Hello,

We build sheet-metal machines for small subcontract shops and want to offer a robotic press brake bending cell: a press brake with a small robot arm that feeds it. Our customers have long panels, bent by hand, and runs of small brackets that nobody wants to stand and feed. We expect to build 60 cells a year. It is a mid-priced machine, so cost matters, but not more than a straight bend.

The press is rated at 1,300 kN and bends steel sheet of 1 to 3 mm, up to 2.8 m long. The angle must hold within half a degree over that length. Full-length sheets must go at least 350 mm behind the bend line. We need 170 mm clear between the open tools, an approach of 150 mm/s or faster, and flanges gauged from 50 to 550 mm. Sheet waiting in front puts up to 1,000 N on the machine.

The arm handles blanks of up to 6 kg and 500 mm square, picked up to 150 mm off their middle. Its tool face follows ISO 9409-1-40-4-M6. We supply its controller and the fence.

Customers keep their own European-pattern tools: punches with a 13 by 30 mm tang and safety groove, dies with a 60 mm seat.

The press must fit a bay 5 m wide, pendant included, stand under 2.8 m, and weigh less than our 10 t crane lifts. Supply is 380 V three-phase on a 63 A feed, with air at 6 bar. The shops are dusty, with oil mist, and work two shifts. Openings in the fixed guards must meet ISO 13857.

We cut, fold, weld and machine in our own works. Our mill takes steel no longer than 500 mm, and there is no budget for hard tooling at this number.

Regards

The designer's answer:

**What the bend asks for**

The heaviest job is 3 mm steel over 2.8 m. In a 16 mm vee it needs about 1.42 × 450 × 3² / 16 = 360 N/mm, or 1,010 kN, so the 1,300 kN rating has some reserve. The angle is harder. Near 90° in this vee, one degree is only 0.14 mm of punch depth, so half a degree leaves 0.07 mm for everything that bends, stretches or tilts.

**Frame and bed**

A portal frame would be stiffer than an open one, but a 2.8 m sheet would have to pass between its uprights. Moving them from 2,650 to about 2,950 mm centres makes the bed sag (2,950/2,650)⁴ = 1.5 times as much. I choose two C-shaped side frames of 50 mm S355 plate, 2,600 mm apart inside, with a throat 420 mm deep. Long sheets pass through the throats.

At the throat the frame is 1,080 mm deep. With 650 kN acting 960 mm from its middle, the edge sees 650,000/54,000 + 624e6 × 540/5.25e9 = 76 MPa. A 25 mm plate welded round the throat brings that down to about 60.

Each cylinder stands in the plane of its frame and pushes up under a hook. The ground contact is 60 × 50 mm, so it bears 650,000/3,000 = 217 MPa on average. It lies about 90 mm behind the cylinder's axis, so the eight M20 screws that hold each cylinder to its pad also take a tipping moment. The hook's inner corner has an R80 relief and a 20 mm plate on each face. I estimate 220 MPa there at full force, which strain gauges must confirm.

The bed is an 80 × 676 mm plate. Under 413 N/mm over 2,650 mm it sags 5wL⁴/384EI = 0.6 mm, and shear and the ram add to that. That is several degrees, so the table must bow upward. Shimming by hand would be cheaper, but it would have to be redone for each job. Ten pairs of wedges lie under the table, in five slopes from 1 in 20 at the middle to 1 in 100 at the ends. A small actuator pulls the lower row 40 mm, which lifts the middle 2 mm. These slopes lock themselves, so the actuator carries none of the bending force.

**Moving the ram**

One central cylinder could not correct tilt, so there are two, each with its own measurement. Electric screws would have to carry 650 kN each, and we would have to buy them. Cylinders we can turn ourselves.

The bore is 180 mm and the rod 170. At 262 bar the piston gives 667 kN. The rod side, held at 90 bar, takes back 25 kN, and half the ram's estimated 1,850 kg adds 9, which leaves 651 kN. The thin annulus needs only 2,749 mm² × 200 mm/s = 33 l/min to move at 200 mm/s, and a 10 cm³ pump gives 35 l/min at 3,500 rpm. Meanwhile the piston side fills from the tank through a 50 mm valve. Full pressure takes 26.2 × 10/2π = 42 N m before losses, from a 48 N m servo motor. Two seat valves in series hold the ram up.

The frames will open by an estimated 1 mm at full force. The scales therefore stand on separate C-plates fixed at bed level, and ball-jointed rods let the reading heads follow the ram. Spherical seats on the rods let the ram tilt. Only the lower guides hold it sideways.

**Tools and guarding**

Punches, dies and die holders are 450 mm long, seven to the 3,150 mm row, because the mill stops at 500. They are milled from 42CrMo4 and C45. The die is cut to 82° to overbend for springback. Fifteen lever clamps at 200 mm pitch hold the punches, and a tongue on each jaw enters the safety groove.

A laser field travels 14 mm below the punch tip, and I allow the ram 9 mm to stop. Side doors are interlocked, and the rear panels have 8 mm slots.

**Gauging and supporting the sheet**

A single gauge beam with two fingers would be cheaper, but it cannot follow a tapered blank. I use two independent towers. The depth screw has a 10 mm lead, so a 2.4 N m motor pushes 2.4 × 2π/0.010 × 0.9 = 1,360 N and runs at 500 mm/s. The height screw's motor has a brake. Plates are aluminium tooling plate, cut and jig-drilled.

In front, two shelves slide along the bed. A jack raises each from 720 to 860 mm, just above the die at 852, and an acetal heel on the bed takes the tipping moment.

**The arm**

A track along the bed would serve its whole length, but it would stand where people bend long panels. The arm is bolted to the floor at the right front. With the shoulder 150 mm out from the base axis, 600 mm to the elbow, and 210 and 670 mm beyond, its wrist centre reaches 1,450 mm.

The middle of a 500 mm blank lies 555 mm from the wrist centre.

- **Wrist bend:** 59 N × 0.555 m = 33 N m plus 5 for the gripper, against 44 rated.
- **Flange roll:** 59 × 0.15 = 9 N m, against 10.
- **Shoulder, fully stretched:** blank 109, upper arm 29, and about 266 for an estimated 35.6 kg centred 0.762 m out. That is 404 N m against 412 rated and 1,029 peak.

The three main joints use 1.5 kW braked servos with cycloidal reducers, whose own bearings carry the links. The wrist uses strain wave units. Base and turret are sand-cast iron, and the links beyond them are sand-cast A356. Patterns are affordable at 60 a year; dies are not. The arm's covers are printed in nylon.

**Oil, cables and covers**

Each power unit sits astride the crossmember between the frames, behind and inboard of its cylinder, which keeps the press narrow and the suction hose short. The cabinet hangs on the right frame, and most of its cables enter through that frame. Gauge cables run in energy chains. The arm's harness loops round the base axis and goes through the hollow forearm drive. For the dust there are sealed rail carriages, sealed scales and a filtered cabinet. Covers are 2 mm sheet, laser-cut and folded.

**Building and servicing it**

The frame is welded, then the cylinder pads are ground in line as guideways. The crowning table follows, then cylinders, ram, guides and scales, then the tools and power units. Supports and gauge towers go on next, each tower built aside. Cabinet, covers and pendant come after them, and the arm last. Guide play is reset with shims, and the guides have grease nipples.

**Check against the brief**

- **1,300 kN:** met by cylinder force, 2 × 651 kN; the relief valves' 280 bar leave 46 kN more in each for seal friction. The hook and the cylinders' screws are to be tested, and the hook's fatigue life over two shifts worked out before release.
- **2.8 m sheet, 350 mm behind the bend:** met, with 3,150 mm tools and a 420 mm throat.
- **Half a degree:** to be tested.
- **170 mm opening:** met, 194.
- **150 mm/s approach:** met by pump flow, 200. The stopping distance is to be tested.
- **Gauging 50 to 550 mm:** met. The finger's nose starts at 35 and its step reaches 685.
- **1,000 N on the supports:** to be tested.
- **6 kg blank:** wrist torques met. The shoulder's 2% margin rests on estimated masses, so it is to be tested. A flat blank needs a grip of 13.5 N m, or about 16 when picked 150 mm off its middle. On 40 mm pads 800 N would resist only 16, and a dropped sheet could hurt someone, so the gripper closes with 1,600 N, which resists 1,600 × 0.020 = 32 N m. On edge the blank could still twist in the pads, as a friction of 0.2 gives only 2 × 0.2 × 1,600 × 0.015 = 10 N m, so it must be carried flat and gently. The flat grip and the twist on edge are both to be tested.
- **Tool interfaces and arm flange:** met, with a 13 × 30 mm tang, a 60 mm die seat and four M6 on a 40 mm circle.
- **Bay and height:** height met, 2.5 m. Width met, 4.4 m with the pendant in its working place and 4.8 m with it swung right out. A swing of 90° would take about 5.3 m, so stops in the pendant arm's joint end it at 45°. The joint is 2,292 mm left of the middle, the pendant's column then stands 177 mm further out, and the pendant reaches 250 mm from its column at its widest. With 2,079 mm on the right, that is 4,798 mm.
- **Mass:** estimated 8.9 t, to be weighed.
- **Supply:** met for the press, 2 × 17 + 6 × 2 + 1 = 47 A on a 50 A breaker, with 6 bar for the gripper. That leaves 13 A of the feed for the arm's controller, whose 5 kW of motors take about 8.
- **ISO 13857:** met by the slots and by the gap under the rear panels. An 8 mm slot needs 20 mm, and the gauge motors stay 45 away. Through a gap of 100 mm an arm could reach the rear gauge beam, so the panels end 12 mm above the floor. A slot of 12 mm must be at least 100 mm from the nearest moving parts, and the energy chains are over 200 mm away. The pedal's and the bed light's cables enter there, flat on the floor. Not shown yet is the reach over the panels' 1,900 mm top to the gauge, or through the posts' 24 mm notches to the moving laser heads. Both must be worked out, with higher panels or baffles where they fall short.
- **Dust and two shifts:** to be tested.
- **500 mm mill:** met, the longest milled steel pieces are 450 mm.
- **No hard tooling:** met. An extruded housing for the pendant would need a die for its profile, so we fold it from 4 mm aluminium sheet and weld in a back plate and four bars for the cheeks' screws, at the cost of more labour.
- **Price:** not costed.

Two points about the arm stay open. From its fixed place the arm serves only the right end of the bed; please tell us whether that suits your brackets. It also lets go once the punch pinches the blank, so it does not support the sheet while it bends, nor does it take the part out yet. It needs a move that follows the bend and holds the part before the ram opens.

design.py (build123d, millimetres) builds the pieces and their assembly, and ends with product, the parts list, where each made piece names the folder of its shop programs. Its other words: bodies: what moves as one, the first standing still; joins: how the copies of a body hold; joints: a tree, each at 0 in the pose drawn; stops: copies that meet at the end of a range; loops: pins that close a linkage; couples: gears, screws, belts and cables; followers: pushed along until they touch; cables: drawn only; order: each copy with the way it comes from, and how far; show: about six seconds of the product at work; stands: false if it is held, hung or bolted down; mounted: what a wall, door or bench holds; carries: the load of its use; yearly: how many are made in a year; spec: the ratings, loads, sizes and flows of such a product; drives: what moves each axis; tools: tool points with their payload; tolerances: datums, sizes and fits that matter, by piece. Part 1 of 7:

FILE: design.py
import math
from bisect import bisect
from collections import defaultdict, namedtuple
from contextlib import contextmanager
from functools import cache
from itertools import accumulate

from build123d import *


X, Y, Z = Vector(1, 0, 0), Vector(0, 1, 0), Vector(0, 0, 1)
HOME = Location()
CUT = Mode.SUBTRACT
STANDING = (Align.CENTER, Align.CENTER, Align.MIN)

# A screwed joint: thread, screw length, clamped length, the way the heads look, and the points on which they bear.
Bolts = namedtuple("Bolts", "d length grip out spots head", defaults=["Cap"])
# A machined round seat: the middle of its floor, the way it opens, diameter, depth, the opening it starts from, and whether it fits something.
Seat = namedtuple("Seat", "floor out d depth rough fit", defaults=[0, False])
# A servo motor, along z from its flange toward its shaft.
Servo = namedtuple("Servo", "frame length pilot shaft shaft_l bolts")

PITCH = {3: 0.5, 4: 0.7, 5: 0.8, 6: 1, 8: 1.25, 10: 1.5, 12: 1.75, 16: 2, 18: 1.5, 20: 2.5}
TAP_DRILL = {3: 2.5, 4: 3.3, 5: 4.2, 6: 5, 8: 6.8, 10: 8.5, 12: 10.2, 16: 14, 18: 16.5, 20: 17.5}
CLEARANCE = {3: 3.4, 4: 4.5, 5: 5.5, 6: 6.6, 8: 9, 10: 11, 12: 13.5, 16: 17.5, 20: 22}  # ISO 273, medium
CAP_HEAD = {3: 5.5, 4: 7, 5: 8.5, 6: 10, 8: 13, 10: 16, 12: 18, 16: 24, 20: 30}  # ISO 4762
BUTTON_HEAD = {3: 5.7, 4: 7.6, 5: 9.5, 6: 10.5, 8: 14}  # ISO 7380
HEX_KEY = {3: 2.5, 4: 3, 5: 4, 6: 5, 8: 6, 10: 8, 12: 10, 16: 14, 20: 17}
CLINCH_NUT = {5: (6.4, 8.7, 3), 6: (8.8, 11, 4)}  # self-clinching nuts: hole, body and its height
LEAD_IN = 0.5


def polar(radius, angle):
    return radius * math.cos(math.radians(angle)), radius * math.sin(math.radians(angle))


def circle(d, count, z=0, start=0):
    """Points evenly spaced on a bolt circle about z."""
    return [(*polar(d / 2, start + 360 * k / count), z) for k in range(count)]


def about(size, middle=0):
    return middle - size / 2, middle + size / 2


def row(count, pitch):
    """Evenly spaced positions, centred on zero."""
    return [(k - (count - 1) / 2) * pitch for k in range(count)]


def frame_at(origin, z_dir, x_dir=X):
    return Plane(origin, x_dir=x_dir, z_dir=z_dir).location


def point(frame, spot):
    return (frame * Pos(Vector(spot))).position


def heading(frame, way):
    return point(frame, way) - frame.position


def moved(feature, frame):
    """A screwed joint or a seat, carried into another frame."""
    if isinstance(feature, Seat):
        return feature._replace(floor=point(frame, feature.floor), out=heading(frame, feature.out))
    return feature._replace(out=heading(frame, feature.out), spots=[point(frame, p) for p in feature.spots])


def handed(thing, side):
    """A point, direction or screwed joint as it is on the right (1) or the left (-1)."""
    if isinstance(thing, Bolts):
        return thing._replace(out=handed(thing.out, side), spots=[handed(p, side) for p in thing.spots])
    x, y, z = thing
    return Vector(side * x, y, z)


def repeated(bolts, frames):
    return bolts._replace(spots=[point(f, p) for f in frames for p in bolts.spots])

# ---- Press frame. The bend line is y = 0. What stands at a side frame is sized from that frame's middle, x outward.
BEND_LENGTH, FRAME_X, FRAME_T, FRAME_TOP, FRAME_BACK = 3150, 1325, 50, 2490, 1500
BED_T, BED_H, THROAT, THROAT_Z, THROAT_R = 80, 680, 420, (660, 1300), 120
PAD_X, PAD_Y, PAD_Z, HOOK_Y, HOOK_Z, HOOK_R = (-210, 125), (120, 170), (1300, 2190), 60, 2250, 80
FLOOR_GAP, HOOK_ROOT = 4, PAD_Y[0] + HOOK_R  # only the four feet touch the floor; the pad's welds end under the hook's relief
SIDE_FRAME = [(BED_T / 2, FLOOR_GAP), (FRAME_BACK, FLOOR_GAP), (FRAME_BACK, 2000, 100), (1150, FRAME_TOP, 100), (HOOK_Y + 40, FRAME_TOP), (HOOK_Y, HOOK_Z),
              (HOOK_ROOT, HOOK_Z, HOOK_R), (HOOK_ROOT, 2130, 100), (PAD_Y[1], 2050),
              (PAD_Y[1], THROAT_Z[1]), (THROAT, THROAT_Z[1], THROAT_R), (THROAT, THROAT_Z[0], THROAT_R), (BED_T / 2, THROAT_Z[0])]
FRAME_HOLES, FRAME_HOLE_D = [(460, 2200), (1050, 590), (1050, 1800), (1000, 2340)], 100  # cables and lifting
# A plate on each face doubles the hook that takes a cylinder's 650 kN; they are welded round their outer edges and leave 220 MPa in the relief.
HOOK_PLATE_T = 20
HOOK_PLATE = [(96, HOOK_Z + 1), (HOOK_ROOT + 1, HOOK_Z + 1, HOOK_R + 1), (HOOK_ROOT + 1, 1950, 10), (330, 1950, 40), (390, 2050, 40), (390, 2470, 40), (115, 2470, 10)]
THROAT_PLATE_T = 25
THROAT_PLATE = [(230, 470), (520, 470), (660, 620), (660, 1360), (520, 1530), (230, 1530), (230, THROAT_Z[1] + 15), (THROAT + 15, THROAT_Z[1] + 15, THROAT_R + 15),
                (THROAT + 15, THROAT_Z[0] - 15, THROAT_R + 15), (230, THROAT_Z[0] - 15)]
INSIDE = 2 * FRAME_X - FRAME_T
CROSS_Y, CROSS_Z, CROSS_WALL = (330, 630), (1670, 1870), 10
TIE, TIE_WALL, TIE_Z = 60, 5, (130, 1870)
FOOT_SIZE, FOOT_Y, FOOT_HOLE = (160, 200, 50), (300, 1380), 24  # for M20 anchors
FOOT_ANCHOR, FOOT_JACK = (96, -45), Bolts(20, 80, 80 - FOOT_SIZE[2], Z, [(80, 50, 80)], "Hex")  # a levelling screw with a lock nut, drawn on a level floor

# ---- Cylinders
BORE, ROD_D, STROKE, CYLINDER_D, CYLINDER_FLATS = 180, 170, 200, 290, 240
GLAND_Z, BARREL_Z, SPIGOT, GALLERY_D, GALLERY_H, PISTON_H, PORT = 1802, (1862, 2190), 14, 200, 44, 90, 18  # oil ports are M18 x 1.5
SHOULDER, SEAT_D, SEAT_H, SEAT_R, SEAT_RIM, ROD_PILOT = 1560, 150, 30, 300, 20, (40, 10)
GLAND_TOP, OVERRUN = BARREL_Z[0] + SPIGOT, 10  # the tools shut well before the piston comes down on the gland
PISTON_Z, ROD_END = GLAND_TOP + OVERRUN, SHOULDER + SEAT_H
CAP_FACE = PISTON_Z + PISTON_H + STROKE
TIE_SPOTS = [polar(120, 90 * k + a) for k in range(4) for a in (31, 59)]
GLAND_BOLTS = Bolts(16, 90, BARREL_Z[0] - GLAND_Z, -Z, [(x, y, GLAND_Z) for x, y in TIE_SPOTS])
HEAD_BOLTS = Bolts(16, 90, HOOK_Z - BARREL_Z[1], Z, [(x, y, HOOK_Z) for x, y in TIE_SPOTS])
PAD_BOLTS = Bolts(20, 75, PAD_Y[1] - PAD_Y[0], Y, [(x, PAD_Y[1], z) for x in row(2, 124) for z in (1950, 2007, 2063, 2120)])
ROD_WASHER = (21, 36, 10)  # a spherical washer lets the ram tilt under the bolt's head
ROD_BOLT = Bolts(20, 130, 100, -Z, [(0, 0, ROD_END - 110)], "Hex")
ROD_PORT_Z = GLAND_TOP + 15
PISTON_SEAL, GUIDE_RING, ROD_SEAL, WIPER = (165, 182, 8), (175, 179.75, 15), (168, 185, 12), (168.6, 180, 6)  # bore, outside and width before fitting
PISTON_SEAL_Z, GUIDE_RING_Z, ROD_SEAL_Z, WIPER_Z = PISTON_Z + 44, PISTON_Z + 64, GLAND_Z + 34, GLAND_Z + 8
O_CORD, O_GROOVE = 4, (5.4, 3.1)  # cord; groove width and depth
O_RINGS = {"Gland": ((GALLERY_D / 2 - O_GROOVE[1], GALLERY_D / 2), about(O_GROOVE[0], BARREL_Z[0] + 7)), "Cap": ((BORE / 2 - O_GROOVE[1], BORE / 2), about(O_GROOVE[0], BARREL_Z[1] - 7.5)),
           "Manifold": (about(O_GROOVE[0], 32), (HOOK_Z, HOOK_Z + O_GROOVE[1]))}  # each groove's radii and heights

# ---- Manifolds. Pump port A feeds the piston. Pump port B reaches the rod side only through two holding valves in series,
# and opens the prefill valve for the way up. Each side of the piston has a relief valve, and both of these drain to the tank.
# For the working stroke the upper holding valve shuts, and the rod side drains over a counterbalance valve, which stays shut while the pump lifts the ram.
# At 200 mm/s the piston draws 272 l/min through the prefill valve, 2.3 m/s in its bore. From the manifold to the barrel the oil is in steel.
WORKING_BAR, COUNTERBALANCE_BAR = 262, 90
MANIFOLD_X, MANIFOLD_Y, MANIFOLD_Z, FILL_D, GALLERY_DRILL, LINK_DRILL = (-80, 80), (-90, 58), (HOOK_Z, HOOK_Z + 125), 50, 14, 9
MANIFOLD_BOLTS = Bolts(12, 140, MANIFOLD_Z[1] - HOOK_Z, Z, [(x, y, MANIFOLD_Z[1]) for x in row(2, 138) for y in (-72, 30)])
FILL_FLANGE, FILL_BODY, FILL_TOP, FILL_PIPE, SPOUT_L = 112, 66, MANIFOLD_Z[1] + 26, (54, 60), 60
FILL_BOLTS = Bolts(10, 25, 14, Z, circle(84, 4, MANIFOLD_Z[1] + 14))
GALLERIES = [(0, HOOK_Z + 70), (-40, HOOK_Z + 36)]  # the passages to the piston and to the rod side
VALVE_X, CAVITY = 44, (24, 15, 32)  # two-way cavity M18 x 1.5: depth of the side chamber, bore and depth of the nose's seat
RELIEF_SPOTS = [(-VALVE_X, MANIFOLD_Y[0], z) for _, z in GALLERIES]
HOLDING_SPOTS = [(VALVE_X, MANIFOLD_Y[0], z) for z in (HOOK_Z + 92, GALLERIES[1][1])]
PUMP_PORTS = [(x, MANIFOLD_Y[1], z) for x, _, z in (RELIEF_SPOTS[0], HOLDING_SPOTS[0])]
DRAIN_PORT, LINK_PORT = [(x, MANIFOLD_Y[0] + 19, MANIFOLD_Z[1]) for x in row(2, 2 * VALVE_X)]  # each joins the side chambers of two valves
PILOT_PORT, PILOT_D, SPOUT_Z = (VALVE_X, -18, MANIFOLD_Z[1]), 3.5, FILL_TOP + FILL_BODY / 2
FILL_WAY = Vector(*polar(1, 135))
FITTING_L, ELBOW_H, ELBOW_REACH = 30, 20, 36
PIPE_D, PIPE_WALL, PIPE_BEND, PIPE_SOCKET, PIPE_X = 12, 2, 30, 20, 190
PIPE_RUN = Vector(0, GALLERIES[1][0], GALLERIES[1][1] - ROD_PORT_Z)
ROD_PIPE = [(CYLINDER_FLATS / 2 + FITTING_L - PIPE_SOCKET, 0), (PIPE_X, 0), (PIPE_X, PIPE_RUN.length), (MANIFOLD_X[1] + FITTING_L - PIPE_SOCKET, PIPE_RUN.length)]

# ---- Power units, about the middle of a tank
TANK_X, TANK_W, TANK_Z, TANK_T, TANK_END_T, TANK_RIM, LID_T, GASKET_T = 800, 450, (1876, 2206), 3, 10, 30, 5, 2
TANK_SHIM = (10.5, 30, 3)  # picked to fit between the front leg and the crossmember
TANK_SPAN = (CROSS_Y[0] - TANK_SHIM[2], CROSS_Y[1])
TANK_FACE, TANK_Y, LID_Z, PUMP_Z = TANK_SPAN[0] - TANK_END_T, sum(CROSS_Y) / 2, TANK_Z[1] + GASKET_T, 2020
TANK_BOLTS = [Bolts(10, length, grip, Y * way, [(x, y + way * grip, CROSS_Z[1] - 45) for x in row(2, 340)])
              for way, y, length, grip in zip((-1, 1), CROSS_Y, (25, 20), (TANK_END_T + TANK_SHIM[2], TANK_END_T))]
LID_BOLTS = Bolts(6, 16, LID_T + GASKET_T, Z, [(x, TANK_Y + y, LID_Z + LID_T) for x in row(2, TANK_W + TANK_RIM + 4) for y in row(3, 120)])
TANK_PORTS, TANK_DRAIN, UNION_STUB = [(x, TANK_FACE, 2160) for x in row(2, 60)], (0, TANK_FACE, TANK_Z[0] + 16), 28  # the pump is piped to the front wall with the lid off
LID_BREATHER, LID_FILL = (0, TANK_Y + 100, LID_Z + LID_T), (140, TANK_Y, LID_Z + LID_T)
LID_DRAINS = [(-LID_FILL[0], TANK_Y + y, LID_Z + LID_T) for y in row(2, 60)]
PUMP_DRIVE = frame_at((0, CROSS_Y[1] + TANK_END_T, PUMP_Z), Y)
BELL_L, BELL_D, BELL_FLANGE, BELL_FLANGE_T, BELL_SPIGOT, BELL_BORE = 116, 124, 226, 14, 3, 70
PUMP_PILOT, PUMP_SPIGOT, PUMP_SHAFT, PUMP_FLANGE_T = 82.55, 6.4, 20, 11  # two-bolt flange SAE J744 A; pump and bell housing centre in one bore of the wall
PUMP_SERVO_FRAME, PUMP_SERVO_L, PUMP_SERVO_PILOT, PUMP_SERVO_SHAFT = 180, 340, 114.3, 35  # the standard 180 servo flange
BELL_BOLTS = Bolts(10, 25, BELL_FLANGE_T, Z, circle(160, 4, BELL_FLANGE_T))
PUMP_BOLTS = Bolts(10, 20, PUMP_FLANGE_T, -Z, circle(106.4, 2, -TANK_END_T - PUMP_FLANGE_T))
PUMP_SEAT = moved(Seat((0, 0, -TANK_END_T), Z, PUMP_PILOT, TANK_END_T, 76, True), PUMP_DRIVE)
PUMP_SERVO_BOLTS = Bolts(12, 30, 16, Z, circle(200, 4, BELL_L + 16, 45))
LEVEL_BOLTS = Bolts(10, 25, 15, Y, [(170, CROSS_Y[1] + TANK_END_T + 15, z) for z in (2020, 2147)])  # the gauge's own hollow screws
# Each pump drive sheds what its motor gives back into a braking resistor on the back of the crossmember, out of reach and clear of the tanks
RESISTORS, RESISTOR_SIZE, RESISTOR_FOOT = [Pos(x, CROSS_Y[1], sum(CROSS_Z) / 2) for x in row(2, 480)], (400, 95, 120), (20, 2)  # a foot's length and thickness
RESISTOR_BOLTS = Bolts(6, 12, RESISTOR_FOOT[1], Y, [(x, RESISTOR_FOOT[1], z) for x in row(2, RESISTOR_SIZE[0] + RESISTOR_FOOT[0]) for z in row(2, 80)], "Button")

# ---- Ram and guides
RAM_T, RAM_Z, RAM_NOTCH, RAM_WINDOW = 60, (1140, 2250), 1185, (76, 1330)  # the window's width and sill
GUIDE_Z, GUIDE_H, GUIDE_X, GUIDE_PAD, GUIDE_PLAY, KEEPER_T = (1370, 1925), 120, (-275, -165), (40, 10), 0.05, 25
# The guides run on the ground faces of the cylinder pads, and a shim under each keeper sets their play.
# Only the lower two have a side pad, so that the ram can tilt about them; they are set sideways in their screws' holes.
SIDE_PAD_H, SIDE_PLAY, GUIDE_SHIM, PAD_SINK, GREASE_D = 40, 0.2, 2, 5, 3.5
GUIDE_BACK = PAD_Y[1] + GUIDE_PAD[1] + GUIDE_PLAY
GUIDE_STEP = (PAD_X[0] - GUIDE_PAD[1] - SIDE_PLAY, GUIDE_X[1]), (PAD_Y[0] - GUIDE_PAD[1] - GUIDE_PLAY, GUIDE_BACK)
GUIDE_BOLTS = Bolts(16, 200, GUIDE_BACK + KEEPER_T - RAM_T / 2, Y, [(-248, GUIDE_BACK + KEEPER_T, z) for z in row(2, 70)])
GUIDE_TRACK = PAD_X[0] + 2 + GUIDE_PAD[0] / 2
FRONT_PAD, REAR_PAD = Pos(GUIDE_TRACK, GUIDE_STEP[1][0], 0), Pos(GUIDE_TRACK, GUIDE_BACK, 0) * Rot(0, 0, 180)  # a pad's back lies on y = 0
SIDE_PAD = Pos(GUIDE_STEP[0][0], sum(PAD_Y) / 2, 0) * Rot(0, 0, -90)
PAD_SCREWS, SIDE_PAD_SCREWS = (Bolts(5, 12, GUIDE_PAD[1] - PAD_SINK, Y, [(0, GUIDE_PAD[1] - PAD_SINK, z) for z in row(2, pitch)], "Button") for pitch in (80, 20))
NIPPLES = [((GUIDE_X[1], GUIDE_STEP[1][0] - 18, 0), X), ((GUIDE_TRACK, GUIDE_BACK + KEEPER_T, 0), Y)]
C_PLATE_X = (FRAME_T / 2 + 15, FRAME_T / 2 + 27)
C_PLATE = [(70, 470), (470, 470), (550, 560), (550, 1450), (290, 1720), (190, 1720), (190, 1320), (440, 1320, 130), (440, 640, 130), (70, 640)]
C_PLATE_BOLTS = Bolts(12, 45, 27, X, [(C_PLATE_X[1], y, 555) for y in (120, 300)])
# Near its top a C-plate lies between a spacer and a washer, with a wide hole round the sleeve that parts them: it can't swing out, and the frame stretches past it
STEADY_SLEEVE, STEADY_WASHER, STEADY_HOLE = (13, 18, 13), (13, 37, 3), 24
STEADY_BOLT = Bolts(12, 45, C_PLATE_X[0] - FRAME_T / 2 + STEADY_SLEEVE[2] + STEADY_WASHER[2], X, [(C_PLATE_X[0] + STEADY_SLEEVE[2] + STEADY_WASHER[2], 300, 1520)])
SCALE_Y, SCALE_Z, SCALE_T, HEAD_Z = 225, (1345, 1695), 20, 1420
SCALE_BOLTS = Bolts(5, 30, SCALE_T, X, [(C_PLATE_X[1] + SCALE_T, SCALE_Y, z) for z in (SCALE_Z[0] + 10, SCALE_Z[1] - 10)])
HEAD_FACE, LINK_T, LINK_X = C_PLATE_X[1] + SCALE_T + 16, 4, 150
# A reading head runs on its scale's own guide. The ram moves it by an upright rod with a ball joint at each end, which gives way as the frame opens
BALL_ROD_L, BALL_EYE = 100, (8, 14, 7)  # the ball's neck, the eye's outside and its width
LINK_Z = HEAD_Z - BALL_ROD_L
HEAD_SCREW, LINK_SCREW = (Bolts(4, 16, BALL_EYE[2], X, [(HEAD_FACE + BALL_EYE[2], SCALE_Y, z)]) for z in (HEAD_Z, LINK_Z))
LINK_BOLTS = Bolts(6, 16, LINK_T, Y, [(LINK_X + 34, RAM_T / 2 + LINK_T, LINK_Z + z) for z in row(2, 36)])
GUARD_X, GUARD_Y, GUARD_Z, GUARD_T, GUARD_TAIL, GUARD_HOLE = (1515, 1585), (-66, 70), (970, 1250), 4, (-20, 930), (-41, 1060)
GUARD_BOLTS = Bolts(6, 25, GUARD_X[1] - BEND_LENGTH / 2, X, [(GUARD_X[1], 14, z) for z in (1160, 1230)], "Button")
# The guard's heads stand beyond the ends of the tools, behind the posts. Their field reaches from 20 ahead of the bend line to 10 behind it
LASER_X, LASER_Y, LASER_Z, LASER_BAR, LASER_LUG = (GUARD_X[1], 1645), (14, 62), (950, 1130), (20, 24, 1040), (4, 8, 10)  # the bar's width, depth and top
LASER_AT, LASER_EYE, LASER_FIELD, LASER_LEAD, LASER_LIFT = (sum(LASER_X) / 2, sum(LASER_Y) / 2), (38, -26, 40), (-20, 10), 14, 80  # the eye's width, front and height
LASER_BOLTS = Bolts(5, 12, GUARD_T, -X, [(GUARD_X[1] - GUARD_T, LASER_AT[1], z) for z in (975, 1105)], "Button")

# ---- Punch holder, clamps and tools: European pattern, tang 13 x 30, die seat 60
HOLDER_Y, HOLDER_Z, STRAP_T, STRAP_Z = (-10, RAM_T / 2), (1010, RAM_Z[0]), 20, (1080, 1200)
STRAP_BOLTS = [Bolts(12, 40, STRAP_T, Y, [(x, RAM_T / 2 + STRAP_T, z) for x in row(9, 375)]) for z in (1110, 1170)]
CLAMPS, CLAMP_W, CLAMP_FACE, CLAMP_RELIEF, CLAMP_BOTTOM, CLAMP_KNEE, STUD_AT, STUD_L = row(15, 200), 125, -60, -26, 948, 1025, (10, 1054), 85
LEVER_X, LEVER_H, LEVER_T, LEVER_GRIP = (-10, 38), 19, 24, 15
LEVER_THREAD, LEVER_CORE = 17.5, 20  # depths
CLAMP_SPRING = dict(wire=1.6, outer=16, active_coils=4, free_length=21, fitted_length=HOLDER_Y[0] - CLAMP_RELIEF)
SEGMENT, SEGMENTS = BEND_LENGTH / 7, row(7, BEND_LENGTH / 7)  # the tools come in seven lengths
TANG_T, TANG_H, SAFETY_GROOVE, PUNCH_BACK, PUNCH_TIP, PUNCH_KNEES = 13, 30, (1015, 1023, 3), 10, 846, (919, 880)
TANG_FACE = HOLDER_Y[0] - TANG_T
LASER_LENS = PUNCH_TIP - LASER_LEAD  # the ram stops in 9 from 200 mm/s; for shorter punches the heads are slid up
DIE_W, DIE_Z, DIE_V, DIE_HOLDER_W, DIE_HOLDER_Z, DIE_PLAY = 60, (784, 852), 16, 96, (750, 798), 0.2
DIE_ANGLE = 82  # under 90, to bend past the springback
DIE_ROOT = DIE_Z[1] - DIE_V / 2 / math.tan(math.radians(DIE_ANGLE / 2))
DIE_SHOULDER, DIE_HOLDER_LIP, PUNCH_FLAT = 2, (8, 8), 1  # the holders' lips lie on the table's ground rear edge and line the segments up
TOOLS_SHUT = round(DIE_ROOT + PUNCH_FLAT / 2 / math.tan(math.radians(DIE_ANGLE / 2)) - PUNCH_TIP, 1)  # the ram's travel until the punch bottoms in the vee
DIE_HOLDER_BOLTS = Bolts(10, 40, 23, Z, [(x, 0, DIE_HOLDER_Z[0] + 23) for x in row(2, 240)])
DIE_SCREWS = Bolts(8, 16, 0, Y, [(x, DIE_W / 2 + 16, DIE_Z[0] + 7) for x in row(2, 340)], "Set")

# ---- Crowning table
CHANNEL_W, CHANNEL_H, CHANNEL_WALL, TABLE_W, TABLE_Z = 120, 45, 10, 99.6, (715, DIE_HOLDER_Z[0])
CHANNEL_FLOOR, CHANNEL_L = BED_H + CHANNEL_WALL, BEND_LENGTH - 6  # the table's end plates seat only on the bed's ground ends
DIE_HOLDER_BACK = round(TABLE_W / 2 + DIE_HOLDER_LIP[0])
WEDGES, WEDGE_SIZE, CROWN_TRAVEL, LADDER_T = row(10, 300), (200, 70), 40, 6
WEDGE_RISES = {"A": 10, "B": 9, "C": 7.5, "D": 5, "E": 2}  # over a wedge's length, from the middle outward: they bow the table to a parabola
CHANNEL_BOLTS = Bolts(10, 30, CHANNEL_WALL, Z, [(x, 0, CHANNEL_FLOOR) for x in row(6, 600)], "Flat")
WEDGE_BOLTS = Bolts(6, 45, TABLE_Z[1] - TABLE_Z[0], Z, [(x, 0, TABLE_Z[1]) for x in (70, -10)], "Flat")
END_T, END_Z, CROWN_ROD_Z = 12, (636, 748), 704
END_BOLTS = Bolts(10, 30, END_T, X, [(BEND_LENGTH / 2 + END_T, y, 654) for y in row(2, 44)], "Flat")
ACTUATOR_BOLTS = Bolts(5, 20, END_T, -X, [(BEND_LENGTH / 2, y, z) for y, z in ((20, 686), (-20, 732))], "Flat")
LADDER_END = BEND_LENGTH / 2 - CROWN_TRAVEL
LUG_X, LUG_W = (LADDER_END - 36, LADDER_END - 6), 30

# ---- Front rail and sheet supports
RAIL_W, RAIL_H, RAIL_WAIST, RAIL_STACK, RAIL_PITCH, CARRIAGE = 23, 22, 16.6, 40, 120, (84, 48, 58, 35)  # size 25; the rails take a screw every 60
FRONT_T, FRONT_Z, INDEX_Z, INDEX_X, INDEX_D = 12, (620, 678), 652, row(84, 37.5), 11
FRONT_BOLTS = Bolts(6, 25, FRONT_T, -Y, [(INDEX_X[k], -BED_T / 2 - FRONT_T, FRONT_Z[0] + 11) for k in (1, 21, 41, 62, 82)], "Flat")
FRONT_POSITION = 0.55  # the zone in which each of these holes lies
SUPPORT_RAIL_Z, SUPPORT_RAIL_L, SUPPORTS = 569, 3092, (INDEX_X[16], INDEX_X[71])
SUPPORT_RAIL_BOLTS = Bolts(6, 90, BED_T, Y, [(x, BED_T / 2, SUPPORT_RAIL_Z) for x in row(13, 2 * RAIL_PITCH)])  # from behind
RAIL_STOPS = Bolts(10, 20, 0, -Y, [(x, -BED_T / 2, SUPPORT_RAIL_Z) for x in row(2, SUPPORT_RAIL_L + 18)])
SUPPORT_BACK = -BED_T / 2 - RAIL_STACK
SUPPORT_PLATE_W, SUPPORT_PLATE_T, SUPPORT_PLATE_Z, SUPPORT_CARRIAGES = 340, 12, (350, 695), row(2, 180)
SHROUD_W, CHEEK_T, SHROUD_FRONT, SHROUD_KNEE, SHROUD_FOOT, SHELF_Y, SHELF_Z, SHELF_W = 270, 8, -250, 345, (-165, 178), (-520, -88), (700, 720), 270
SHELF_CORNER, SHELF_EDGE = 16, 8
SUPPORT_FACE = SUPPORT_BACK - SUPPORT_PLATE_T
SHROUD_BOLTS = [Bolts(5, 12, 2, -Z, [(x, -130, SHROUD_FOOT[1]) for x in row(2, SHROUD_W - CHEEK_T - 4)], "Button"),
                Bolts(5, 12, 2, -Z, [(x, SHROUD_FRONT - 18, SHELF_Z[0] - 2) for x in row(2, 200)], "Button")]
DETENT_BALL, DETENT_DROP = 12, 2.5
# A shelf stands on two rails; a self-locking jack, turned from underneath, raises it to the top of the die. A heel on the bed takes the moment off the long rail
SUPPORT_LIFT, LIFT_RAIL_X, LIFT_RAIL_Z, LIFT_RAIL_L, LIFT_Z, CHEEK_BACK = 140, 42, 530, 260, 460, SUPPORT_FACE - 2
WEB_Y, WEB_FOOT, SHROUD_INSIDE = (SUPPORT_FACE - RAIL_STACK - SUPPORT_PLATE_T, SUPPORT_FACE - RAIL_STACK), 410, SHROUD_W - 2 * CHEEK_T - 4
LIFT_JACK, LIFT_JACK_Z, LIFT_SLIDE_H = (28, 26), (186, 630), 40
LIFT_JACK_BOLTS = Bolts(6, 20, SUPPORT_PLATE_T, Y, [(0, SUPPORT_BACK, z) for z in (410, 520)])
LIFT_SLIDE_BOLTS = Bolts(6, 20, SUPPORT_PLATE_T, -Y, [(0, WEB_Y[0], LIFT_Z + z) for z in row(2, 24)])
HEEL_SIZE, HEEL_Z, HEEL_PLAY = (120, 30), 372, 0.1
HEEL_BOLTS = Bolts(6, 30, SUPPORT_PLATE_T, -Y, [(x, SUPPORT_FACE, HEEL_Z) for x in row(2, 90)])

TOWER_X, X_TRAVEL, X_POSE, R_TRAVEL, R_POSE, BUFFER = 1100, 600, 150, 150, 15, (20, 10)
BEAM_Y, BEAM_W, BEAM_Z, Z_RAIL_L, RACK_L, PINION_D = (330, 1230), 60, (180, 300), 2460, 2400, 50
BEAM_SHIM = (17, 40, 2)  # picked to fit between a beam's ends and the welded frames
BEAM_BOLTS = Bolts(16, 80, FRAME_T + BEAM_SHIM[2], X, [(FRAME_T / 2, 0, z) for z in (210, 270)])
RACK_Y, RACK_Z = (-BEAM_W / 2 - 22, -BEAM_W / 2), (272, 296)
RACK_BOLTS = Bolts(6, 70, BEAM_W, Y, [(x, BEAM_W / 2, sum(RACK_Z) / 2) for x in [k * 2 * RAIL_PITCH + RAIL_PITCH / 2 for k in range(-5, 5)]])
PINION_Y = BEAM_Y[0] + RACK_Y[0] - PINION_D / 2 - 0.5
TOWER_W, TOWER_Y, PLATE_T, RAIL_X = 260, (190, 1365), 20, 75
TOWER_Z = BEAM_Z[1] + RAIL_STACK
X_RAIL_Z = TOWER_Z + PLATE_T
SADDLE_Z = X_RAIL_Z + RAIL_STACK
Z_STOP_X = TOWER_X + TOWER_W / 2 + BUFFER[1]
Z_STOP_H = TOWER_Z + PLATE_T - BEAM_Z[1]
Z_STOP_BOLTS = Bolts(10, 75, Z_STOP_H, Z, [(Z_STOP_X + 20, y, X_RAIL_Z) for y in row(2, 32)])
Z_TRAVEL = 2 * TOWER_X - TOWER_W - 2 * BUFFER[1]
Z_MOTOR_BOLTS = Bolts(6, 20, 8, Z, [(x, PINION_Y + y, X_RAIL_Z + 8) for x in row(2, 70) for y in row(2, 70)])
X_ENDS, X_SCREW_Z, END_BLOCK_W, END_BLOCK_TOP, X_RAIL_L = (375, 1185), 455, 90, 500, 800
END_BLOCK_BOLTS = Bolts(8, 35, PLATE_T, -Z, [(x, 0, TOWER_Z) for x in row(2, 44)])
SADDLE_W, SADDLE_L, SADDLE_SPREAD, COLUMN_W, COLUMN_TOP = 210, 190, 104, 210, 960
SADDLE_Y = X_ENDS[0] + BUFFER[1] + SADDLE_L / 2 + X_POSE  # the column's middle, from which the R axis is sized
COLUMN_BOLTS = Bolts(10, 35, PLATE_T, -Z, [(x, 0, SADDLE_Z) for x in (-90, -42, 42, 90)])
COLUMN_CHEEK_T = 12  # two cheeks brace the column against the sheet's push
COLUMN_CHEEK = [(-PLATE_T / 2, SADDLE_Z), (SADDLE_L / 2, SADDLE_Z), (SADDLE_L / 2, 520, 20), (44, COLUMN_TOP), (-PLATE_T / 2, COLUMN_TOP)]
CHEEK_TO_COLUMN, CHEEK_TO_SADDLE = (Bolts(8, 25, COLUMN_CHEEK_T, X, [(COLUMN_W / 2 + COLUMN_CHEEK_T, y, z) for y in ys for z in zs], "Button")
                                    for ys, zs in (([0], range(460, 941, 120)), ((18, 52, 82), [SADDLE_Z + PLATE_T / 2])))
R_LOW, R_RAIL_Z, R_RAIL_L, R_SCREW_Y, NUT_ARM_W, NUT_ARM_T, SLOT_W = 700, 775, 260, 55, 70, 24, 86
R_SLIDE_Z, R_SLIDE_FACE = R_LOW + R_POSE, -PLATE_T / 2 - RAIL_STACK
R_SLIDE_SPAN, FINGER_ARM, GAUGE_FINGER = (-50, 100), (60, 310, 25), (40, 140, 30, 85, 12)  # finger: width, length, height, overhang, step
NUT_ARM_BOLTS = Bolts(8, 35, PLATE_T, -Y, [(x, R_SLIDE_FACE - PLATE_T, 0) for x in row(2, 44)])
FINGER_ARM_BOLTS = Bolts(8, 40, FINGER_ARM[2], Z, [(x, R_SLIDE_FACE - PLATE_T / 2, R_SLIDE_SPAN[1] + FINGER_ARM[2]) for x in row(2, 36)])
FINGER_REST = 50  # the length of the step on which the sheet lies
FINGER_TOP = R_SLIDE_SPAN[1] + FINGER_ARM[2] + GAUGE_FINGER[2]
GAUGE_FINGER_BOLTS = Bolts(8, 35, 21, Z, [(0, R_SLIDE_FACE - FINGER_ARM[1] + y, FINGER_TOP - 9) for y in (15, 40)])
TOP_PLATE_BOLTS = Bolts(8, 35, PLATE_T, Z, [(x, 0, COLUMN_TOP + PLATE_T) for x in row(2, 60)])
TOWER_COVER_Z, TOWER_COVER_BACK = (520, COLUMN_TOP - 4), 118
TOWER_COVER_BOLTS = Bolts(5, 12, 2, X, [(COLUMN_W / 2 + COLUMN_CHEEK_T + 2, 26, z) for z in (560, 920)], "Button")
# Each tower's cables run in an energy chain that lies in a tray on the rear beam; a smaller chain on the tower's base leads to the R motor.
CHAIN_Y, CHAIN_Z, CHAIN_D, CHAIN_HOLE, X_CHAIN_D = (1290, 1325), (188, 322), 28, (36, (1275, 1340)), 20
TRAY_L, TRAY = 2480, [(BEAM_Y[1] + BEAM_W / 2, 298), (BEAM_Y[1] + BEAM_W / 2, 170), (1355, 170), (1355, 205)]
TRAY_BOLTS = Bolts(6, 70, BEAM_W, -Y, [(x, BEAM_Y[1] - BEAM_W / 2, z) for x, _, z in RACK_BOLTS.spots[::3]])

# ---- Ball screw drives, along z from the screw's shoulder toward the motor
SCREW_D, SCREW_LEAD, NUT_D, NUT_L, NUT_FLANGE, SCREW_BEARING, SCREW_END = 25, 10, 40, 85, (62, 48, 12), (20, 42, 12), (17, 38, 62)
HOUSING, HOUSING_L, COUPLING = 80, 100, (40, 42, 92)
GAUGE_SERVO = Servo(80, 150, 70, 19, 35, Bolts(6, 20, 8, -Z, circle(90, 4, -8, 45)))
GAUGE_MOTOR = frame_at((0, 0, HOUSING_L), -Z)
HOUSING_BOLTS = Bolts(6, 35, PLATE_T, -Z, [(x, y, -PLATE_T) for x in row(2, 60) for y in row(2, 60)])
# A back-to-back pair of angular contact bearings: the housing squeezes their outer rings, and the lock nut, open to a socket from the motor's side, their inner ones.
BEARING_SEAT, SHOULDER_TOP = 2 * SCREW_BEARING[2] - 0.04, 28
HOUSING_SEATS = [Seat((0, 0, BEARING_SEAT), -Z, SCREW_BEARING[1], BEARING_SEAT, 0, True), Seat((0, 0, HOUSING_L - 3), Z, GAUGE_SERVO.pilot, 3, 0, True),
                 Seat((0, 0, SHOULDER_TOP), Z, 54, HOUSING_L - 3 - SHOULDER_TOP), Seat((0, 0, SHOULDER_TOP + 1), -Z, 37, SHOULDER_TOP + 1 - BEARING_SEAT)]
NUT_BOLTS = Bolts(6, 25, NUT_FLANGE[2], Z, circle(51, 4, NUT_FLANGE[2], 45))
X_DRIVE = frame_at((0, X_ENDS[1] + PLATE_T, X_SCREW_Z), Y)
X_NUT = frame_at((0, PLATE_T / 2, X_SCREW_Z), Y)
X_SCREW_L, R_SCREW_L = X_ENDS[1] + PLATE_T - X_ENDS[0], 350
R_DRIVE = Pos(0, R_SCREW_Y, COLUMN_TOP + PLATE_T)
R_NUT = Pos(0, R_SCREW_Y, NUT_ARM_T / 2)

# ---- Covers, sized for the right side
SHEET, ROOF_T, LONG_BEND_R = 2, 6, 6
BEND = 2 * SHEET  # a square bend's outside radius
ROOF_Z = FRAME_TOP + ROOF_T
TOP = ROOF_Z + SHEET
POST_X, POST_FACE, POST_BACKS, POST_SEAM = (1590, 1690), -150, (0, -60), 1752
CORNER, GUARD_SEAM_Y, GUARD_BACK, HOOD_CORNER_Z, DOOR_SILL = (2065, 100), 500, 560, 1558, 20
SLANT_START = (POST_X[1] + 2, POST_FACE + 1)
SLANT = (Vector(*CORNER) - Vector(*SLANT_START)).normalized()
UPPER_X, UPPER_FACE, UPPER_LOW, UPPER_SLOPE, COVER_BACK = (1066, 1588), -165, 1731, 10, -40
LOWER_X, LOWER_FACE, LOWER_TOP, LOWER_KNEE, LOWER_FOOT = (UPPER_X[0] + SHEET, POST_X[0]), -135, 1930, 1458, (-102, 1280)  # open underneath: the clamps and their levers rise behind it
FASCIA_FACE, FASCIA_KNEE, FASCIA_DROP, FASCIA_LEAN, LAMP_L, LAMP = -145, 2060, 183, 20, 2010, (24, 12)
FASCIA_FOOT = (FASCIA_FACE + FASCIA_DROP * math.tan(math.radians(FASCIA_LEAN)), FASCIA_KNEE - FASCIA_DROP)
BAR_X, BAR_Z, BAR_SIZE, LENS_FLANGE, LENS_T, LENS_POCKET = 1327, (2058, 1948), (326, 28), (380, 48), 8, (330, 26, 5)
BOARD_SIZE, BOARD_T, BOARD_LAMPS, LAMP_PITCH, BOARD_PLUG = (366, 30), 1.6, 8, 20, (-140, 9)
BOARD_BOLTS = Bolts(3, 8, BOARD_T, -Z, [(x, 0, -LENS_T - BOARD_T) for x in row(2, 352)])
ROOF = [(1000, POST_FACE + 15), (POST_X[1] - 4, POST_FACE + 10), (CORNER[0] - 6, CORNER[1] + 4), (CORNER[0] - 6, GUARD_BACK), (1000, GUARD_BACK)]
ROOF_BOLTS = Bolts(8, 20, ROOF_T, Z, [(FRAME_X, y, ROOF_Z) for y in (120, 310, 500)])


def top_screws(*spots):
    return Bolts(6, 8, SHEET, Z, [(x, y, TOP) for x, y in spots], "Button")


def on_slant(along, inward=0):
    spot = Vector(*SLANT_START) + SLANT * along + Z.cross(SLANT) * inward
    return spot.X, spot.Y


FASCIA_BOLTS = top_screws((1030, -124), (1030, -84))
UPPER_BOLTS = top_screws((1120, -126), (1530, -126))
POST_CAP_BOLTS = top_screws((1620, -126), (1660, -126))
HOOD_BOLTS = top_screws(on_slant(90, 20), on_slant(360, 20), (CORNER[0] - 20, 190), (CORNER[0] - 20, 460))
WALL_TOP_BOLTS = Bolts(5, 12, ROOF_T, Z, [(x, GUARD_BACK - 20, ROOF_Z) for x in (1450, 1950)], "Button")
WALL_BOLTS = Bolts(6, 12, SHEET, X, [(FRAME_X + FRAME_T / 2 + SHEET, GUARD_BACK + 28, z) for z in (200, 950, 1700, 2400)], "Button")
POST_SPACER = POST_X[0] - BEND_LENGTH / 2
POST_BOLTS = Bolts(8, 30, POST_SPACER + SHEET, X, [(POST_X[0] + SHEET, -20, z) for z in (80, 520)])
CHEEK_BOLTS = [Bolts(5, 8, SHEET, X, [(POST_X[0] + SHEET, -52, z) for z in zs], "Button") for zs in ((1520, 1700), (1850,))]
BRACKET_Y = -56  # the fascia's lower brackets
UPPER_SIDE_BOLT = Bolts(5, 10, 2 * SHEET, -X, [(UPPER_X[0] - SHEET, BRACKET_Y, 1905)], "Button")
FASCIA_FOOT_BOLT = Bolts(5, 8, SHEET, -Z, [(UPPER_X[0] - 20, BRACKET_Y, FASCIA_FOOT[1])], "Button")
HINGE_Z, HINGE_H, HINGE_LEAF, HINGE_T, HINGE_R, DOOR_SWING = (250, 1300), 60, 36, 4, 7, 180
HINGE_BOLTS = Bolts(5, 10, HINGE_T, Y, [(24, HINGE_T, z) for z in row(2, 36)], "Button")  # a hinge lies on y = 0, its pin along z
DOOR_HINGES = [frame_at((CORNER[0], GUARD_SEAM_Y, z), Z, -Y) for z in HINGE_Z]
INTERLOCK = dict(x=(POST_X[1], POST_X[1] + 22), y=(-104, -64), z=(1000, 1090))
INTERLOCK_BOLTS = Bolts(5, 30, 22, X, [(INTERLOCK["x"][1], sum(INTERLOCK["y"]) / 2, z) for z in (1015, 1075)])
STRIKER = dict(x=(SLANT_START[0] + SHEET, INTERLOCK["x"][1]), y=(-126, INTERLOCK["y"][0]), z=INTERLOCK["z"])
STRIKER_BOLTS = Bolts(4, 10, SHEET, -X, [(SLANT_START[0], -118, z) for _, _, z in INTERLOCK_BOLTS.spots], "Button")
WALL_HOLE, WALL_HOLE_D = (FRAME_X + FRAME_T / 2 + 80, GUARD_BACK - SHEET, 120), 30  # for the bed light's cable
REAR_W, REAR_Z, REAR_SLOTS = 646, (12, 1900), (3, 200, 12, 125)  # panel width, height, and its slots across and up; two cables lie flat underneath
REAR_PANELS = row(4, REAR_W + 4)
REAR_SLOT_W = 8  # too narrow for a finger to reach the backgauge, ISO 13857
REAR_BOLTS = [Bolts(5, 10, SHEET, Y, [(x, FRAME_BACK + SHEET, z) for x in row(2, 540)], "Button") for z in TIE_Z]

# ---- Pendant and its arm
ARM_TUBE, ARM_TUBE_WALL, FITTING, SOCKET_L = 60, 4, 74, (40, 62)  # a fitting takes the tube from 40 to 62 off its middle
ARM_HIGH, ARM_LOW, ARM_WALL_Y, ARM_OUT_X, ARM_FRONT_Y, COLUMN_AT = 2312, 2112, 300, -2292, -120, (-1842, -400)
ARM_FACE = -FRAME_X - FRAME_T / 2 - HOOK_PLATE_T
ARM_FLANGE_BOLTS = Bolts(8, 25, 10, -X, [(ARM_FACE - 10, ARM_WALL_Y + y, ARM_HIGH + z) for y in row(2, 92) for z in row(2, 92)])
PENDANT_TURN, PENDANT_W, PENDANT_Y, PENDANT_Z, PENDANT_BROW, PENDANT_WALL, PENDANT_CHEEK_T = 24, 420, (-66, 54), (1426, 1746), (-44, 1680), 4, 10
PENDANT_BACK = (PENDANT_Y[1] - PENDANT_WALL, PENDANT_Y[1])  # a flat plate, welded to the folded shell
PENDANT = [(PENDANT_BACK[0], PENDANT_Z[1]), (PENDANT_BROW[0], PENDANT_Z[1]), (PENDANT_Y[0], PENDANT_BROW[1]), (PENDANT_Y[0], PENDANT_Z[0]), (PENDANT_BACK[0], PENDANT_Z[0])]
PENDANT_BAR_D = 12
PENDANT_PORTS = [(PENDANT_Y[0] + 10, PENDANT_Z[0] + 10), (PENDANT_Y[1] - 10, PENDANT_Z[0] + 10), (PENDANT_Y[1] - 10, PENDANT_Z[1] - 10), (PENDANT_Y[0] + 10, PENDANT_BROW[1] - 4)]
PENDANT_BOLTS = Bolts(5, 20, PENDANT_CHEEK_T, X, [(PENDANT_W / 2 + PENDANT_CHEEK_T, y, z) for y, z in PENDANT_PORTS], "Flat")
HANDLE_AT, HANDLE_D = (-96, 1394), 22
HANDLE_BOLT = Bolts(6, 25, PENDANT_CHEEK_T, X, [(PENDANT_W / 2 + PENDANT_CHEEK_T, *HANDLE_AT)], "Flat")
SCREEN_X, SCREEN_Z, SCREEN_RIM, BUTTONS, BUTTON_HOLE = (-188, 98), (1470, 1652), 7, [(160, PENDANT_Y[0], 1618), (160, PENDANT_Y[0], 1535)], 22.5
COUPLING_BOLTS = Bolts(5, 12, PENDANT_WALL, Z, [(x, y, PENDANT_Z[1]) for x in row(2, 100) for y in row(2, 44)], "Flat")

# ---- Pedal stand, x across and y from its toe
PEDAL_AT, PEDAL_TURN, PEDAL_W, PEDAL_T, PEDAL_RADIUS = (-2197, 51), 47, 157, 6, 12
PEDAL_PATH = [(0, 0), (172, 0), (94, 532), (40, 566), (40, 660), (168, 746)]
HOOD_Y, HOOD_W, HOOD_H, HOOD_T = (6, 118), (150, 96), 128, 3
PEDAL_LEG = (Vector(0, *PEDAL_PATH[2]) - Vector(0, *PEDAL_PATH[1])).normalized()
PEDAL_HOLE, PEDAL_OUTLET = 13, frame_at(Vector(0, *PEDAL_PATH[1]) + PEDAL_LEG * 64, X.cross(PEDAL_LEG))  # for the cable
PEDAL_BOLTS = Bolts(5, 12, PEDAL_T, -Z, [(0, y, 0) for y in (50, 100)], "Flat")

# ---- Cabinet, on the right side frame
CABINET_X, CABINET_Y, CABINET_Z, CABINET_RIM = (FRAME_X + FRAME_T / 2, 1620), (650, 1450), (500, 1900), 44
PANEL_X, PANEL_Y, PANEL_Z = (CABINET_X[0] + SHEET + 15, CABINET_X[0] + SHEET + 19), (710, 1390), (680, 1720)
PANEL_BOLTS = Bolts(8, 35, PANEL_X[1] - CABINET_X[0], X, [(PANEL_X[1], y, z) for y in (730, 1370) for z in (700, 1700)])
CABINET_HINGES = [frame_at((CABINET_X[1], CABINET_Y[1] - CABINET_RIM - 2, z), Z, -Y) for z in (700, 1700)]
CABINET_LOCK, FAN_AT, FAN_SIZE, MAINS_GLAND = (CABINET_Y[0] + CABINET_RIM + 36, 1200), (1290, 600), 125, (1560, 760)
FAN_BOLTS = Bolts(5, 16, 8, X, [(CABINET_X[1] + 8, FAN_AT[0] + y, FAN_AT[1] + z) for y in row(2, 140) for z in row(2, 140)], "Button")
OUTLET_AT, LINK_SOCKET, CABINET_STOP, MODE_SWITCH, SEAL_DEPTH = (810, 1780), (MAINS_GLAND[0], 860), (760, 1630), (760, 1545), 10
OUTLET = Pos(0, OUTLET_AT[0] - FAN_AT[0], OUTLET_AT[1] - FAN_AT[1])
DOOR_Y, DOOR_Z = (CABINET_Y[0] + CABINET_RIM + 4, CABINET_Y[1] - CABINET_RIM - 4), (CABINET_Z[0] + 2, CABINET_Z[1] - 2)
CABLE_LANES, LANE_D = [polar(r, 360 * k / count) for r, count in ((39, 18), (24, 10), (8, 3)) for k in range(count)], 12.4
LOCK_L, CAM_L, CAM_W, CAM_T, ISOLATOR_SHAFT = 23, 52, 18, 3, 8
KEEPER_BOLTS = Bolts(5, 12, SHEET, X, [(CABINET_X[1], CABINET_Y[0] + 30, CABINET_LOCK[1] + z) for z in (-28, 8)], "Button")
EARTH_STUDS = {"body": ((1520, CABINET_Y[1] - SHEET, 1560), -Y), "door": ((CABINET_X[1] - SHEET, 1330, 1560), -X)}
LUG_L = 30
EARTH_BOLT = Bolts(8, 16, 2, -X, [(FRAME_X - FRAME_T / 2 - 2, 1150, 1740)], "Hex")  # holds the frame's earth lug on bare metal
Gear = namedtuple("Gear", "width height depth spots")
SWITCHGEAR = {
    "Pump drive": Gear(130, 260, 200, [(y, 1150) for y in (800, 950)]),
    "Gauge drive": Gear(55, 170, 170, [(1050 + y, 880) for y in row(6, 90)]),
    "Power supply": Gear(86, 125, 129, [(1100, 1150)]),
    "Axis controller": Gear(130, 200, 90, [(1280, 1150)]),
    "Isolator": Gear(90, 140, 90, [(790, 1450)]),
    "Breaker": Gear(108, 90, 70, [(920, 1450)]),
    "Branch breaker": Gear(54, 90, 70, [(1176, 1450), (1180, 1150), (1345, 880)]),
    "Contactor": Gear(55, 90, 95, [(1040, 1450), (1110, 1450)]),
    "Safety controller": Gear(110, 100, 110, [(1270, 1450)]),
    "Terminal block": Gear(520, 50, 45, [(1050, 1640)]),
    "Wire duct": Gear(560, 30, 60, [(1050, 1335), (1050, 1570), (1050, 740)])}


def gear_screws(gear):
    return Bolts(4, 8, 3, X, [(PANEL_X[1] + 3, 0, z) for z in row(2, gear.height + 14)] if gear.width < 200 else [(PANEL_X[1] + 3, y, 0) for y in row(2, gear.width + 14)], "Button")

# ---- Arm: skeleton. Each link's x points ahead and its y to the side of the main motors.
ARM_STAND, ARM_HEADING = (2012, -1655), 116
SHOULDER_X, SHOULDER_Z, UPPER_ARM, ELBOW_OFFSET, FOREARM, WRIST_TO_FLANGE = 150, 445, 600, 210, 670, 75
POSE = {"J1": 0, "J2": 14.5, "J3": 1, "J4": 25, "J5": 31, "J6": 0}
LIMITS = {"J1": (-170, 170), "J2": (-90, 150), "J3": (-150, 85), "J4": (-150, 150), "J5": (-135, 135), "J6": (-210, 210)}
STOCK = 3  # left on the castings' machined faces

# ---- Arm: main drives, along z from the motor's flange toward the reducer
MOTOR_FLANGE, MOTOR_FLANGE_T, MOTOR_PILOT, MOTOR_BODY, MOTOR_SHAFT = 120, 14, 100, 110, 19
MOTOR_STATOR_L, MOTOR_BRAKE_L, MOTOR_ENCODER_L, MOTOR_BRAKE_D, MOTOR_ENCODER_D = 92, 32, 43, 126, 80
MOTOR_BOLTS = Bolts(8, 25, MOTOR_FLANGE_T, -Z, circle(135, 4, -MOTOR_FLANGE_T, 45))

REDUCER_BACK, REDUCER_SEAT, REDUCER_RIM, REDUCER_FACE, HUB_WALL, INPUT_GEAR_D = 22, 40, 62, 86, 22, 30
Cycloid = namedtuple("Cycloid", "flange pilot output case_bolts output_bolts")
BIG = Cycloid(159, 135, 118, Bolts(6, 30, 15, Z, circle(147, 12, REDUCER_SEAT + 15, 15)), Bolts(10, 40, HUB_WALL, Z, circle(84, 12, REDUCER_FACE + HUB_WALL)))
SMALL = Cycloid(133, 113, 96, Bolts(5, 25, 15, Z, circle(122, 12, REDUCER_SEAT + 15, 15)), Bolts(8, 35, HUB_WALL, Z, circle(66, 12, REDUCER_FACE + HUB_WALL)))
J1_MOTOR_Z, MOTOR_FACE_Y, MOTOR_ROOM = 180, 8, 160
J1_DRIVE = frame_at((0, 0, J1_MOTOR_Z), -Z)
J2_DRIVE = frame_at((SHOULDER_X, MOTOR_FACE_Y, SHOULDER_Z), -Y)
SIDE_DRIVE = frame_at((0, MOTOR_FACE_Y, 0), -Y)
TOP_DRIVE = Pos(0, 0, UPPER_ARM) * SIDE_DRIVE


def housing_seats(size, drive, rim, room):
    """Motor face, motor pilot, reducer face and reducer pilot of a main joint; room is how deep the motor face is sunk."""
    return [moved(s, drive) for s in (
        Seat((0, 0, 0), -Z, MOTOR_ROOM, room, MOTOR_PILOT - 2 * STOCK),
        Seat((0, 0, 0), Z, MOTOR_PILOT, REDUCER_BACK - 2, MOTOR_PILOT - 2 * STOCK, True),
        Seat((0, 0, REDUCER_SEAT), Z, rim, STOCK, size.pilot - 2 * STOCK),
        Seat((0, 0, REDUCER_BACK - 2), Z, size.pilot, REDUCER_SEAT - REDUCER_BACK + 2, MOTOR_PILOT - 2 * STOCK, True))]

# ---- Arm: base
BASE_PLATE, BASE_PLATE_T, BASE_R, BASE_H, BASE_WALL, PEDESTAL_R, PEDESTAL_H = 294, 20, 143, 158, 9, 68, 98
BASE_BOX_X, BASE_BOX_H, BASE_NECK_W, CONNECTOR_PLATE_T = (-228, -157), 130, 190, 4
BASE_ANCHORS, BASE_ANCHOR_D = [(x, y, BASE_PLATE_T) for x in row(2, 248) for y in row(2, 248)], 17.5
BASE_SEATS = [
    Seat((0, 0, PEDESTAL_H), Z, 2 * PEDESTAL_R + 8, STOCK),
    Seat((0, 0, J1_MOTOR_Z - REDUCER_FACE), Z, BIG.output, PEDESTAL_H - J1_MOTOR_Z + REDUCER_FACE, 0, True),
    Seat((0, 0, J1_MOTOR_Z - REDUCER_FACE - HUB_WALL), -Z, 104, STOCK + 3)]
PLATE_FACE = BASE_BOX_X[0] - CONNECTOR_PLATE_T
PLATE_BOLTS = Bolts(4, 12, CONNECTOR_PLATE_T, -X, [(PLATE_FACE, y, z) for y in row(2, BASE_PLATE - 16) for z in (12, BASE_BOX_H - 12)], "Flat")
SOCKET_AT, SOCKET_SIZE = (PLATE_FACE, 72, 60), (24, 72, 76)  # harness socket: depth, width, height
SOCKET_BOLTS = Bolts(4, 8, 3, -X, [(PLATE_FACE - 3, SOCKET_AT[1] + y, SOCKET_AT[2] + z) for y, z in ((30, 43), (-30, -43))])
BASE_PORTS = [(PLATE_FACE, 14, 98), (PLATE_FACE, 8, 50), (PLATE_FACE, -108, 112)]
HATCH_Y, HATCH_Z, HATCH_T = (-132, -18), (16, 98), 4
HATCH_BOLTS = Bolts(4, 8, HATCH_T, -X, [(PLATE_FACE - HATCH_T, y, z) for y in (HATCH_Y[0] + 8, HATCH_Y[1] - 8) for z in (HATCH_Z[0] + 8, HATCH_Z[1] - 8)], "Flat")
HATCH_PORTS = [(PLATE_FACE - HATCH_T, -96, 68), (PLATE_FACE - HATCH_T, -56, 38)]
BASE_STOP = dict(x=(-192, -164), y=(100, 138), z=(BASE_BOX_H - 4, BASE_H))
BASE_MARK, BASE_PAD = (BASE_STOP["x"][0], sum(BASE_STOP["y"]) / 2, 146), dict(x=(-214, -192), y=(-92, -68), z=(BASE_BOX_H - 4, BASE_BOX_H + 3))
BASE_DOWELS, BASE_DOWEL_D = [(132, y, BASE_PLATE_T) for y in row(2, 176)], 12
BASE_RIB, BASE_RIB_Y, BASE_FLAT = [(40, BASE_PLATE_T - 2), (106, BASE_PLATE_T - 2), (106, BASE_PLATE_T + 2), (40, BASE_PLATE_T + 24)], (128, 138), (64, 118)  # the flat's width and height
J1_POST_R, J1_POST_D = 170, 24

# ---- Arm: turret
DECK_Z, DECK_WALL, DECK_SIDE, WELL_R, J1_BOSS_R, J2_BOSS_R = (162, 232), 9, 138, 92, 84, 92
DECK = [(-148, -62, 60), (-104, -DECK_SIDE, 40), (104, -DECK_SIDE, 40), (168, -50, 50), (168, 50, 50), (112, DECK_SIDE, 20), (-104, DECK_SIDE, 40), (-148, 62, 60)]
WEB_T = 22
WEB = {222: [(5, -118), (108, -66), (146, 24), (100, 122)], 285: [(52, -84), (124, -46), (178, 12), (160, 98)],
       345: [(74, -26), (140, -20), (198, -2), (213, 56)], 405: [(88, -12), (140, -12), (185, -12), (218, -8)]}  # height: middle line, from the back rib to the wing
TURRET_LUGS = [dict(x=(100, 170), y=(98, 132), z=(178, 204)), dict(x=(-172, -110), y=(84, 128), z=(DECK_Z[0], 174)),
               dict(x=(76, 122), y=(-28, -10), z=(500, 560)), dict(x=(76, 112), y=(-28, -10), z=(550, 596))]
FORK_PADS, FORK_PAD_Z, FORK_PAD_T = (-6, 84), (174, 220), 6
J1_DOG = dict(x=(152, 180), y=about(2 * J1_POST_R * math.sin(math.radians(LIMITS["J1"][1])) - J1_POST_D), z=(142, 176))  # it meets the base's post at both ends of J1
STOP_FACE, J2_LUG_R = -53, (98, 118)  # the two lugs between which the upper arm's dog runs
FORK_PAD_BOLTS = Bolts(8, 10, 0, Y, [(x, DECK_SIDE + FORK_PAD_T, z) for x in FORK_PADS for z in FORK_PAD_Z])
HARNESS_HOLE, HARNESS_HOLE_D = (-102, -68), 44
TURRET_SEATS = housing_seats(BIG, J1_DRIVE, 2 * J1_BOSS_R + 6, STOCK + 3) + housing_seats(BIG, J2_DRIVE, 2 * J2_BOSS_R + 6, STOCK + 3)
DECK_COVER_Z, DECK_COVER_R, DECK_COVER_T = (176, 254), (206, 224), 3
DECK_COVER = [(-72, 56, 6), (-260, 140), (-260, -190), (114, -190, 14), (114, -DECK_SIDE - 1, 4), (-14, -DECK_SIDE - 1, 4), (-14, -96, 6), (-72, -76, 6)]
DECK_COVER_BOLTS = Bolts(5, 12, 3, Z, [(x, y, DECK_Z[1] + 3) for x, y in ((-118, 22), (-30, -118))])
CONDUIT_D, CONDUIT_EXIT = 34, (88, -164)
DECK_COVER_LUGS = [(*polar(208, 215), DECK_COVER_Z[1] - 2), (35, -176, DECK_COVER_Z[1] - 2)]

# ---- Arm: upper arm, as rows along z (z, x0, x1, y0, y1, fullness)
ARM_NEAR, ARM_FAR, ARM_WALL, LOWER_HUB_R, UPPER_HUB_R = -56, -100, 6, 84, 64
ARM_ROWS = [(z, x0, x1, ARM_FAR + 2, ARM_NEAR - 1, 6) for z, x0, x1 in (
    (0, -78, 70), (85, -96, 36), (180, -110, -10), (275, -114, -16), (340, -110, -16), (430, -98, -9), (490, -85, 14), (550, -64, 40), (600, -52, 48))]
PLUGS, PLUG_D, PLUG_T = [(-64, 235), (-55, 412)], 44, 6
ARM_STOP = dict(x=(-58, -24), y=(ARM_NEAR, -38), z=(458, 518))
ARM_STOP_BOLTS = Bolts(6, 20, 11, Y, [(sum(ARM_STOP["x"]) / 2, ARM_NEAR + 11, sum(ARM_STOP["z"]) / 2 + z) for z in row(2, 34)])
J2_DOG_AT, J2_DOG = -44, dict(x=(-12, 12), y=(ARM_NEAR, -39), z=(86, 128))  # its angle from the upright keeps the turret's lugs out of the J1 motor's way
J2_DOG_BOLTS = Bolts(8, 25, 8, Y, [(0, ARM_NEAR + 8, sum(J2_DOG["z"]) / 2 + z) for z in row(2, 22)])
HUB_PIN, HUB_LUG = (-45, -84, 14), (-105, dict(x=(-16, 16), y=(-96, -64), z=(LOWER_HUB_R - 6, LOWER_HUB_R + 10)))  # each begins with its angle from the upright
GUIDE_AT, GUIDE_SIZE = (-62, ARM_FAR, 282), (84, 54, 104)  # conduit guide: width, height, length
